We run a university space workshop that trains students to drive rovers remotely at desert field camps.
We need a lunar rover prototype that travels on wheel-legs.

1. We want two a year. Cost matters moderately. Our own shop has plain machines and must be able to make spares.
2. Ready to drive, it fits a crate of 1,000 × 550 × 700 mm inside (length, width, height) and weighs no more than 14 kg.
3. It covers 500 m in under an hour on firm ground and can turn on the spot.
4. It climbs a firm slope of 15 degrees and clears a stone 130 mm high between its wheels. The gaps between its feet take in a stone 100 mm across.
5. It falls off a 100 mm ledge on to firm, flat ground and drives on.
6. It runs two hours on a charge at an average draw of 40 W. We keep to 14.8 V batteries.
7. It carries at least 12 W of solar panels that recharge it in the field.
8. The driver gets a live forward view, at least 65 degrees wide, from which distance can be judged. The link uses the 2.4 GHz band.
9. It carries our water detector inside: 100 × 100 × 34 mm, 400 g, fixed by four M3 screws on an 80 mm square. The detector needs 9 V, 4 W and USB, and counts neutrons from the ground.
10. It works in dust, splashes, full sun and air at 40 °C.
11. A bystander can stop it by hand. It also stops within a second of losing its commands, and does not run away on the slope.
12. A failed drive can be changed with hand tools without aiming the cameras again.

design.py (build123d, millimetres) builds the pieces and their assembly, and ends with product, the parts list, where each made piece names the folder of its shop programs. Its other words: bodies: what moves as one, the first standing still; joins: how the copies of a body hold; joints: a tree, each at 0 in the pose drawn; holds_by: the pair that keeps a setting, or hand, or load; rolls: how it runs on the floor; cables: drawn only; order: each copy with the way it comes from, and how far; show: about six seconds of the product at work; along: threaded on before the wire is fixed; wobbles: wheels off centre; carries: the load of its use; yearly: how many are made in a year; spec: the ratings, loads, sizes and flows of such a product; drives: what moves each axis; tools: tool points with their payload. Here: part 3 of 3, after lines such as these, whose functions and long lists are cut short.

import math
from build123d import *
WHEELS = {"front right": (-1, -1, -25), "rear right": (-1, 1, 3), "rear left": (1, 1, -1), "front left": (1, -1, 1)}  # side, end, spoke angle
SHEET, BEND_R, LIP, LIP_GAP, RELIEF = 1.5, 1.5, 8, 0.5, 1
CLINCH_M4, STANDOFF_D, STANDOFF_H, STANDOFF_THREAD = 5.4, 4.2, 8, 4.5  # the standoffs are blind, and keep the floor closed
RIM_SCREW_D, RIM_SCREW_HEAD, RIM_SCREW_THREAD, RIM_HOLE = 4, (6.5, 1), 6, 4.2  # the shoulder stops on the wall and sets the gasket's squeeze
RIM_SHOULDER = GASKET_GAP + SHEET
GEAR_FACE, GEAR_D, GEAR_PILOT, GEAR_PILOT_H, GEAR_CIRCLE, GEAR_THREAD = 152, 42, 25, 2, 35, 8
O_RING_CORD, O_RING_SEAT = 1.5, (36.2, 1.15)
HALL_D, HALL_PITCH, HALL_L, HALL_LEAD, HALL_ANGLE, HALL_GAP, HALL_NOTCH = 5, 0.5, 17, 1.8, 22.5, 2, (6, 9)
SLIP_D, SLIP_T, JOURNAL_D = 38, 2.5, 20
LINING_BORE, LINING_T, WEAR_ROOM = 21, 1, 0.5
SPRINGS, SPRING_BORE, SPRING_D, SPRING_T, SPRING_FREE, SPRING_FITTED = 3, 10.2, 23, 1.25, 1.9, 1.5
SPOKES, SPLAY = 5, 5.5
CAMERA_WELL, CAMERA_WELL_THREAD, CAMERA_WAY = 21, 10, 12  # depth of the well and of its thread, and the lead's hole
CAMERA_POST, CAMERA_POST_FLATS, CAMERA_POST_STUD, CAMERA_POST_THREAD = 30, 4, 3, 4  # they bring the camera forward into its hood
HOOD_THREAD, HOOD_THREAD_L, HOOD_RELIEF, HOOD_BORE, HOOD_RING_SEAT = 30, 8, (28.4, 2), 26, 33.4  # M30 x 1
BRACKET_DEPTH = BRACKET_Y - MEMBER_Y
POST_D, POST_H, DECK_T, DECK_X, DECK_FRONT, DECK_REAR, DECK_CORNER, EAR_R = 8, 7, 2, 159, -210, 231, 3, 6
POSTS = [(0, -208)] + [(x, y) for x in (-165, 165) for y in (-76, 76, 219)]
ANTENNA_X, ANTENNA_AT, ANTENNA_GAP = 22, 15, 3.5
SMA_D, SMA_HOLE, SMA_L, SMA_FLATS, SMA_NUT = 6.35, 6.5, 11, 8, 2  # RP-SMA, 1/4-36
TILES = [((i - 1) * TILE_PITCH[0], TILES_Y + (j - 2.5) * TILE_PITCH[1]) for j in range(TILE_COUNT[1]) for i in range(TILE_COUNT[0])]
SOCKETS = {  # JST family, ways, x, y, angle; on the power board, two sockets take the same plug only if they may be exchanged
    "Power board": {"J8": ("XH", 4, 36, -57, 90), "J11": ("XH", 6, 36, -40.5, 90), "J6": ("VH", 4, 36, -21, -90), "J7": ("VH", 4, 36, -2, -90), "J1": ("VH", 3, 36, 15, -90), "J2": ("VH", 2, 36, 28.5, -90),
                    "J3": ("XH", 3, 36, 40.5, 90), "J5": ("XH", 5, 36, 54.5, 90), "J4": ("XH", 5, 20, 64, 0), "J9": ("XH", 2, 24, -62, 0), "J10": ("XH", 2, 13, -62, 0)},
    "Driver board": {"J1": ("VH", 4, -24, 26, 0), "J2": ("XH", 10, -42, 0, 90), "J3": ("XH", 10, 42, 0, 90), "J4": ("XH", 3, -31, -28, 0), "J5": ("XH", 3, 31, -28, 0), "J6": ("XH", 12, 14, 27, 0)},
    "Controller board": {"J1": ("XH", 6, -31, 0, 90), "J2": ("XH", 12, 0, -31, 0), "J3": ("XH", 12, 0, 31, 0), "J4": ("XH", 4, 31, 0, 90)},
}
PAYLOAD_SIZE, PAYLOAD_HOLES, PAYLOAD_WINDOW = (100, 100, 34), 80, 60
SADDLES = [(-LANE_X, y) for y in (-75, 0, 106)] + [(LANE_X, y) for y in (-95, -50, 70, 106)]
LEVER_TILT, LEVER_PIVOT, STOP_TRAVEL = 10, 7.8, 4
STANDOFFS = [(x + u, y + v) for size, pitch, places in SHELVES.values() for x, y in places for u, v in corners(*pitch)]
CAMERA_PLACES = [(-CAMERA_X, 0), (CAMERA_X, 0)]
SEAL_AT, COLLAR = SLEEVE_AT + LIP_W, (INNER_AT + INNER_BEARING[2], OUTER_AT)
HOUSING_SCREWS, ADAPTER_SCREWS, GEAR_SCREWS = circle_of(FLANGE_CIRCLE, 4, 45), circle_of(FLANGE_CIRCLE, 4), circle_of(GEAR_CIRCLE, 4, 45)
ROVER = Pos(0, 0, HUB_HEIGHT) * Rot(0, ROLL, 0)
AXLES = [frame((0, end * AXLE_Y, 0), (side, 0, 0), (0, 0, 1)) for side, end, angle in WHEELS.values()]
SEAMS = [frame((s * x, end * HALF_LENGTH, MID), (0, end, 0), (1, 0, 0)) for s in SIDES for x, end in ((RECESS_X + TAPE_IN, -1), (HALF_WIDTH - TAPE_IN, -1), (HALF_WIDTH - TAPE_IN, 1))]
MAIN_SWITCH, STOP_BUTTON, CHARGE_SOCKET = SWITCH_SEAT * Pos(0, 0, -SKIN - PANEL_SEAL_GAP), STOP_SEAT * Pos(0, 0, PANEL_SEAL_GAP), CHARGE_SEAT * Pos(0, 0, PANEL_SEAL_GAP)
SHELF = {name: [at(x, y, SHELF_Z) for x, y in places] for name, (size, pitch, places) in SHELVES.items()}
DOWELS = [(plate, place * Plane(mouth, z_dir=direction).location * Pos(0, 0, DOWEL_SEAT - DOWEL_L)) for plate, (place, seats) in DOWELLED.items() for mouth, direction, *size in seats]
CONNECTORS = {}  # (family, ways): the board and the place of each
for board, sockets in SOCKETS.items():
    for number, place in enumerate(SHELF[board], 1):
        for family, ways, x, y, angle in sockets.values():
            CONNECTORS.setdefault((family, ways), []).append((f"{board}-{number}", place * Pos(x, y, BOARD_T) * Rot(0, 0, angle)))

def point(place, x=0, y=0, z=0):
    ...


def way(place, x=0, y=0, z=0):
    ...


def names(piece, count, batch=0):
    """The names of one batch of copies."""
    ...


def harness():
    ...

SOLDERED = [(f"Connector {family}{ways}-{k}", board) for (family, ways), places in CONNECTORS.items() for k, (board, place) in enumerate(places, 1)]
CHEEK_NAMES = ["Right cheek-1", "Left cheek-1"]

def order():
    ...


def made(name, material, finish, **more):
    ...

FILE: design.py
def bought(name, sold_as, material, finish, grams, **more):
    return {name: {"bought": sold_as, "material": material, "finish": finish, "grams": grams, **more}}


def thread(male, d, pitch, z0, z1, x=0, y=0):
    return {"male": male, "d": d, "pitch": pitch, "from": [x, y, z0], "to": [x, y, z1]}


PLATE, FORMED = "aluminium 6061-T6", "aluminium 5052-H32"
STRAP_STOCK = "black organosheet, woven glass twill in polycarbonate, 45 % fibre by volume, 20 GPa and 500 MPa in bending"
RIM_SCREW, FOIL = "low-head shoulder screw 4 x 4, M3", "self-adhesive aluminium foil tape, 25 wide"
GEAR_MOTOR = "planetary gear motor 42 mm, flat brushless 12 V 20 W, 600:1, 10 rpm, 6 N m, peak 12 N m, encoder"  # the motor sets these; the gears bear 15 N m, and shocks of 22
COMPUTER, RADIO = "single-board computer 86 x 55, 5 V 3 W, four USB ports and Ethernet", "radio board 2.4 GHz, two aerial ports, Ethernet, 9 V 3 W"
TOGGLE, STOP = "sealed main toggle switch M12, 15 A 28 V DC", "sealed latching stop button 16 mm, mushroom head, one NC contact, 1 A"
SMA_PITCH = 0.706  # 36 threads an inch
STANDARD = {"Corner screw": "ISO4762 M3x12", "Member screw": "ISO4762 M4x14", "Panel screw": "ISO7380 M3x12", "Cheek screw": "ISO7380 M3x8", "Dowel": "ISO2338 3x8",
            "Lens O ring": "ORING 30x1.5", "Clinch nut": "CLINCH M4", "Deck screw": "ISO4762 M4x14", "Bracket screw": "ISO4762 M4x10", "Camera screw": "ISO4762 M2x5", "Lintel screw": "ISO7380 M3x5",
            "Housing screw": "ISO4762 M4x14", "Housing O ring": "ORING 32x1.5", "Bearing outer ring": "BEARING 6902", "Bearing inner ring": "BEARING 6902",
            "Inboard bearing outer ring": "BEARING 6804", "Inboard bearing inner ring": "BEARING 6804", "Adapter screw": "ISO4762 M3x16",
            "Gearhead screw": "ISO10642 M4x12", "Index magnet": "MAGNET 3x2", "Boss screw": "ISO10642 M3x8", "Wheel nut": "ISO4032 M10", "Spoke screw": "ISO4762 M4x14",
            "Spoke nut": "ISO10511 M4", "Loop screw": "ISO4762 M4x25", "Loop nut": "ISO10511 M4", "Shelf screw": "ISO7380 M3x5"}
PIECES = [
    *[made(name, PLATE, "aluminium") for name in ("Side wall", "Cross member", "Front panel", "Right cheek", "Left cheek", "Rear wall", "Bearing housing", "Motor adapter")],
    *[made(name, FORMED, "aluminium") for name in ("Floor", "Lid", "Deck plate", "Lintel", "Battery tray", "Payload tray")],
    *[made(name, "FR4", "green") for name in SOCKETS],
    *[made(name, "foam", "black foam", folder="gasket") for name in ("Lid gasket", "Floor gasket")], made("Deck post", "acetal (POM)", "black plastic"),
    made("Camera bracket", PLATE, "black anodised", threads=[thread(False, HOOD_THREAD, 1, BRACKET_DEPTH - O_RING_SEAT[1], BRACKET_DEPTH - CAMERA_WELL_THREAD, x, y) for x, y in CAMERA_PLACES]),
    made("Lens hood", PLATE, "black anodised", threads=[thread(True, HOOD_THREAD, 1, -HOOD_THREAD_L, -HOOD_RELIEF[1])]),
    *[made(name, "stainless steel 420", "stainless steel") for name in ("Wheel shaft", "Seal sleeve", "Slip hub")],
    made("Hub boss", "aluminium 7075-T6", "black anodised"), made("Thrust washer", "phosphor bronze", "bronze"),
    made("Hub disc", "aluminium 7075-T6", "black anodised"), made("Spoke", "aluminium 7075-T6", "aluminium"),
    made("Loop", "PC", "#30343c plastic", stock=STRAP_STOCK),
    made("Tread", "rubber CR", "#30343c rubber"),
    *[{name: {"bought": size, **({"finish": "stainless steel"} if size.startswith("ISO") else {})}} for name, size in STANDARD.items()],
    bought("Standoff", "blind self-clinching standoff M3 x 8, for a 4.2 hole", "stainless steel", "stainless steel", 0.6, threads=[thread(False, 3, 0.5, STANDOFF_H, STANDOFF_H - STANDOFF_THREAD)]),
    *[bought(name, RIM_SCREW, "stainless steel", "stainless steel", 1, threads=[thread(True, 3, 0.5, -RIM_SHOULDER, -RIM_SHOULDER - RIM_SCREW_THREAD)]) for name in ("Lid screw", "Floor rim screw")],
    bought("Floor screw", "sealing button-head screw M3 x 8, O-ring under the head", "stainless steel", "stainless steel", 0.6, threads=[thread(True, 3, 0.5, 0, -8)]),
    *[bought(name, FOIL, "aluminium", "aluminium", 0.4, flexible=True) for name in ("Seam tape", "Recess tape")],
    bought("Gearhead", GEAR_MOTOR, "steel", "steel", 555, threads=[thread(False, 4, 0.7, 0, -GEAR_THREAD, x, y) for x, y in GEAR_SCREWS]),
    bought("Motor", GEAR_MOTOR, "steel", "grey zinc steel", 65), bought("Encoder", GEAR_MOTOR, "pa6", "black plastic", 17), bought("Gear output", GEAR_MOTOR, "steel C45", "steel", 35),
    bought("Output key", "feather key 4 x 4 x 20, round ends", "steel C45", "steel", 2.4),
    bought("Friction lining", f"friction lining ring {SLIP_D} x {LINING_BORE} x {LINING_T}, dry, friction 0.4", "resin-bonded fibre", "#4a4036 plastic", 1.5),
    bought("Disc spring", f"disc spring DIN 2093, {SPRING_D} x {SPRING_BORE} x {SPRING_T}, {SPRING_FREE} high when free, 2310 N", "spring steel 51CrV4", "phosphated, dark grey", 3.3),
    bought("Shaft seal", "rotary shaft seal 20 x 28 x 4, nbr", "rubber", "black rubber", 2),
    bought("Index switch", "Hall switch M5 x 0.5, 17 long, 3.3 V, three-wire lead at the side", "stainless steel", "stainless steel", 3, threads=[thread(True, HALL_D, HALL_PITCH, 0, HALL_L)]),
    bought("Solar tile", "small solar panel 7.5 V 0.85 W, 100 x 69 x 3, epoxy", "fibreglass and epoxy", "#59647a plastic", 28),
    bought("Grommet", "sealing rubber grommet for a 6 mm hole and a 2.5 mm lead, 1.5 mm panel", "rubber", "black rubber", 0.3, flexible=True),
    bought("Antenna", "rod antenna 2.4 GHz 9 dBi, RP-SMA", "TPE and copper", "black plastic", 45, threads=[thread(False, SMA_D, SMA_PITCH, 0, SMA_L - DECK_T - ANTENNA_GAP)]),
    bought("Antenna socket", "RP-SMA right-angle bulkhead jack with RG316 lead", "brass", "gold", 4, threads=[thread(True, SMA_D, SMA_PITCH, 0, SMA_L)]),
    bought("Antenna nut", "SMA panel nut 1/4-36", "brass", "gold", 0.5, threads=[thread(False, SMA_D, SMA_PITCH, 0, SMA_NUT)]),
    bought("Camera", "USB camera module 18 x 18 with M12 lens of 75 degrees and lock ring, 5 V 0.8 W", "fibreglass and glass", "black plastic", 10),
    bought("Camera post", "male-female hexagon standoff M2 x 30 + 3, 4 across flats, brass", "brass", "brass", 3.5,
           threads=[thread(True, 2, 0.4, 0, -CAMERA_POST_STUD), thread(False, 2, 0.4, CAMERA_POST, CAMERA_POST - CAMERA_POST_THREAD)]),
    bought("Hood window", "optical glass window 25 x 2, coated", "glass", "clear", 2.5), bought("Bracket O ring", "O-ring 63 x 1.5, nbr", "rubber", "black rubber", 0.5),
    *[bought(f"Connector {family}{ways}", f"JST {family} shrouded header and plug, {ways}-way, {10 if family == 'VH' else 3} A", "tinned brass and nylon", "white plastic", 0.4 * ways + 0.5) for family, ways in CONNECTORS],
    bought("Computer", COMPUTER, "FR4", "dark green", 18), bought("Computer ports", COMPUTER, "steel", "tinned", 32), bought("Radio", RADIO, "FR4", "dark green", 22), bought("Radio ports", RADIO, "steel", "tinned", 25),
    bought("Battery", "lithium-ion battery pack 4S2P, 14.8 V 6 Ah, with protection board and 10k thermistor, three-core lead", "cells in shrink sleeve", "blue plastic", 430),
    bought("Battery strap", "hook-and-loop strap 20 x 300", "webbing", "black fabric", 4, flexible=True), bought("Wire saddle", "self-adhesive wire saddle 13 x 18, nylon", "pa6", "white plastic", 1.6),
    bought("Main switch", TOGGLE, "thermoset plastic and brass", "black plastic", 19, threads=[thread(True, 12, 1, 0.5, 12)]), bought("Main lever", TOGGLE, "brass", "chrome", 5.5),
    bought("Panel nut", "panel nut M12 x 1", "brass", "nickel plated", 1.3, threads=[thread(False, 12, 1, 0, 2.5)]),
    bought("Stop button", STOP, "pa6", "black plastic", 10, threads=[thread(True, 16, 1, -9.5, -0.5)]), bought("Stop head", STOP, "pa6", "red plastic", 6),
    bought("Panel seal", "sealing washer 12 x 16 x 1, nbr", "rubber", "black rubber", 0.1), bought("Stop seal", "sealing washer 16 x 20 x 1, nbr", "rubber", "black rubber", 0.15),
    bought("Stop nut", "panel nut M16 x 1", "pa6", "grey plastic", 1.5, threads=[thread(False, 16, 1, 0, 4)]),
    bought("Charge socket", "sealed charge socket M12 for a 5.5 x 2.5 plug, 24 V 5 A", "pa6 and brass", "black plastic", 2.6, threads=[thread(True, 12, 1, -14, 0)]),
]
# Shaft and wheel turn as one until a blow makes the hub slip
TURNING = {"Wheel shaft": 1, "Bearing inner ring": 1, "Inboard bearing inner ring": 1, "Index magnet": 1, "Seal sleeve": 1, "Gear output": 1, "Output key": 1, "Slip hub": 1, "Friction lining": 1, "Hub boss": 1, "Hub disc": 1,
           "Boss screw": SPOKES, "Thrust washer": 1, "Disc spring": SPRINGS, "Wheel nut": 1, "Spoke": SPOKES, "Loop": SPOKES, "Tread": SPOKES,
           "Spoke screw": 2 * SPOKES, "Spoke nut": 2 * SPOKES, "Loop screw": 2 * SPOKES, "Loop nut": 2 * SPOKES}


def joins():
    found = [[copy, "Floor-1", "press"] for copy in names("Standoff", len(STANDOFFS))]  # self-clinching: under the press the sheet flows into an undercut below a flush head
    found += [[copy, "Lid-1", "press"] for copy in names("Clinch nut", len(POSTS))]
    found += [[copy, "Floor-1", "glue"] for copy in names("Wire saddle", len(SADDLES))] + [[copy, "Deck plate-1", "glue"] for copy in names("Solar tile", len(TILES))]
    found += [[connector, board, "solder"] for connector, board in SOLDERED] + [[strap, "Battery-1", "tie"] for strap in names("Battery strap", 2)]
    found += [[f"{board} ports-1", f"{board}-1", "solder"] for board in ("Computer", "Radio")] + [[f"{sheet} gasket-1", f"{sheet}-1", "glue"] for sheet in ("Lid", "Floor")]
    found += [[f"Dowel-{k}", plate, "press"] for k, (plate, place) in enumerate(DOWELS, 1)]
    found += [[tape, wall, "glue"] for tape, wall in zip(names("Seam tape", len(SEAMS)), [wall for k in (1, 2) for wall in (f"Front panel-{k}", f"Front panel-{k}", "Rear wall-1")])]
    found += [[tape, cheek, "glue"] for tape, cheek in zip(names("Recess tape", 2), CHEEK_NAMES)] + [[f"Hood window-{k}", f"Lens hood-{k}", "glue"] for k in (1, 2)]
    found += [[tread, loop, "glue"] for tread, loop in zip(names("Tread", 4 * SPOKES), names("Loop", 4 * SPOKES))]
    for k in range(4):
        housing, shaft, boss = f"Bearing housing-{k + 1}", f"Wheel shaft-{k + 1}", f"Hub boss-{k + 1}"
        found += [[f"{ring}-{k + 1}", shaft, "press"] for ring in ("Bearing inner ring", "Inboard bearing inner ring")]
        found += [[f"Shaft seal-{k + 1}", housing, "press"], [f"Index magnet-{k + 1}", boss, "glue"], [f"Friction lining-{k + 1}", boss, "glue"]]
        found += [[f"Index switch-{k + 1}", f"Side wall-{k // 2 + 1}", "glue"], [f"Wheel nut-{k + 1}", shaft, "glue"]]  # releasable threadlocker, which also locks and seals every screw in a tapped hole
    return found


product = {
    "name": "Lunar rover with wheel-legs",
    "yearly": 2,
    "pieces": {name: entry for piece in PIECES for name, entry in piece.items()},
    "bodies": {"body": ["Floor-1"], **{wheel: [copy for piece, count in TURNING.items() for copy in names(piece, count, k)] for k, wheel in enumerate(WHEELS)},
               "main lever": ["Main lever-1"], "stop head": ["Stop head-1"]},
    "joins": joins(),
    "joints": [*[{"name": wheel, "type": "hinge", "on": "body", "moves": wheel, "at": point(axle, z=sum(COLLAR) / 2), "axis": way(ROVER, x=1)} for wheel, axle in zip(WHEELS, AXLES)],
               {"name": "main switch", "type": "hinge", "on": "body", "moves": "main lever", "at": point(MAIN_SWITCH, z=LEVER_PIVOT), "axis": way(MAIN_SWITCH, y=1), "range": [0, 2 * LEVER_TILT],
                "holds_by": ["Main switch-1", "Main lever-1"]},
               {"name": "stop", "type": "slide", "on": "body", "moves": "stop head", "at": point(STOP_BUTTON), "axis": way(STOP_BUTTON, z=-1), "range": [0, STOP_TRAVEL], "holds_by": ["Stop button-1", "Stop head-1"]}],
    "drives": [{"joint": wheel, "by": [f"Gearhead-{k}", f"Gear output-{k}"], "rated": 6, "peak": 12, "speed": 60} for k, wheel in enumerate(WHEELS, 1)],
    "tools": [{"on": "Payload tray-1", "at": point(SHELF["Payload tray"][0], z=SHEET + PAYLOAD_SIZE[2] / 2), "payload_kg": 0.4}],
    # The wheels are centred but have no rim, so each hub rises and falls from foot to foot; the rover also steers by skidding
    "rolls": {"along": [0, -1, 0], "wheels": [[wheel, *names("Tread", SPOKES, k)] for k, wheel in enumerate(WHEELS)], "wobbles": True},
    # Rails, all from the power board:
    #   battery 12 to 16.6 V: pack, J1, 10 A fuse, main switch at J2, shunt; charged at 1 A from the tiles (3 in series, 6 strings, 22 V) at J4 or 24 V at J5,
    #   only while the pack's thermistor, on J1's third pin, reads 0 to 45 C
    #   motors 14.8 V, 8.4 A at peak: relay K1 to J6 and J7; its coil runs through the stop button at J3 and the controller's watchdog output
    #   5 V, 2 A: computer and its USB cameras at J8, controller at J11; 9 V, 1 A, held down to 10.7 V of battery: radio at J9, payload at J10
    #   3.3 V, 0.3 A: made on the controller, for the motors' Hall sensors, encoders and index switches
    # Each motor (2.1 A at peak) with its Hall sensors and encoder: one ten-core lead to J2 or J3 of its axle's driver board, whose three-phase bridges limit at 2.1 A and are pulsed to 12 V at most.
    # Each motor has a brake relay there, whose coil lies beside K1's, through the board's four-core supply lead. The stop, the watchdog and the main switch drop it,
    # and it shorts the three windings: on 25 degrees the rover then creeps at under 1 cm/s until its wheels stand on two feet.
    # When only the commands fail, K1 stays closed and the controller holds the wheels; the watchdog acts when the controller itself fails.
    # Each index switch: a three-core lead to J4 or J5 there. Each driver board: a twelve-core lead to the controller, which has a serial lead to the computer.
    # Computer to radio: Ethernet. Computer to payload: USB. Radio to antennas: two coaxial leads.
    "cables": harness(),
    "order": order(),
    "show": [{"move": {"main switch": 2 * LEVER_TILT}, "seconds": 0.3}, {"move": {"roll": 820}, "seconds": 4.2, "steady": True}, {"move": {"roll": 560}, "seconds": 1.4}, {"move": {"stop": STOP_TRAVEL}, "seconds": 0.3}],
    "carries": [{"on": ["Payload tray-1"], "newtons": 4}],
    "spec": {"grams": 12000, "volts": 14.8, "watts": 40, "run_hours": 2},
}
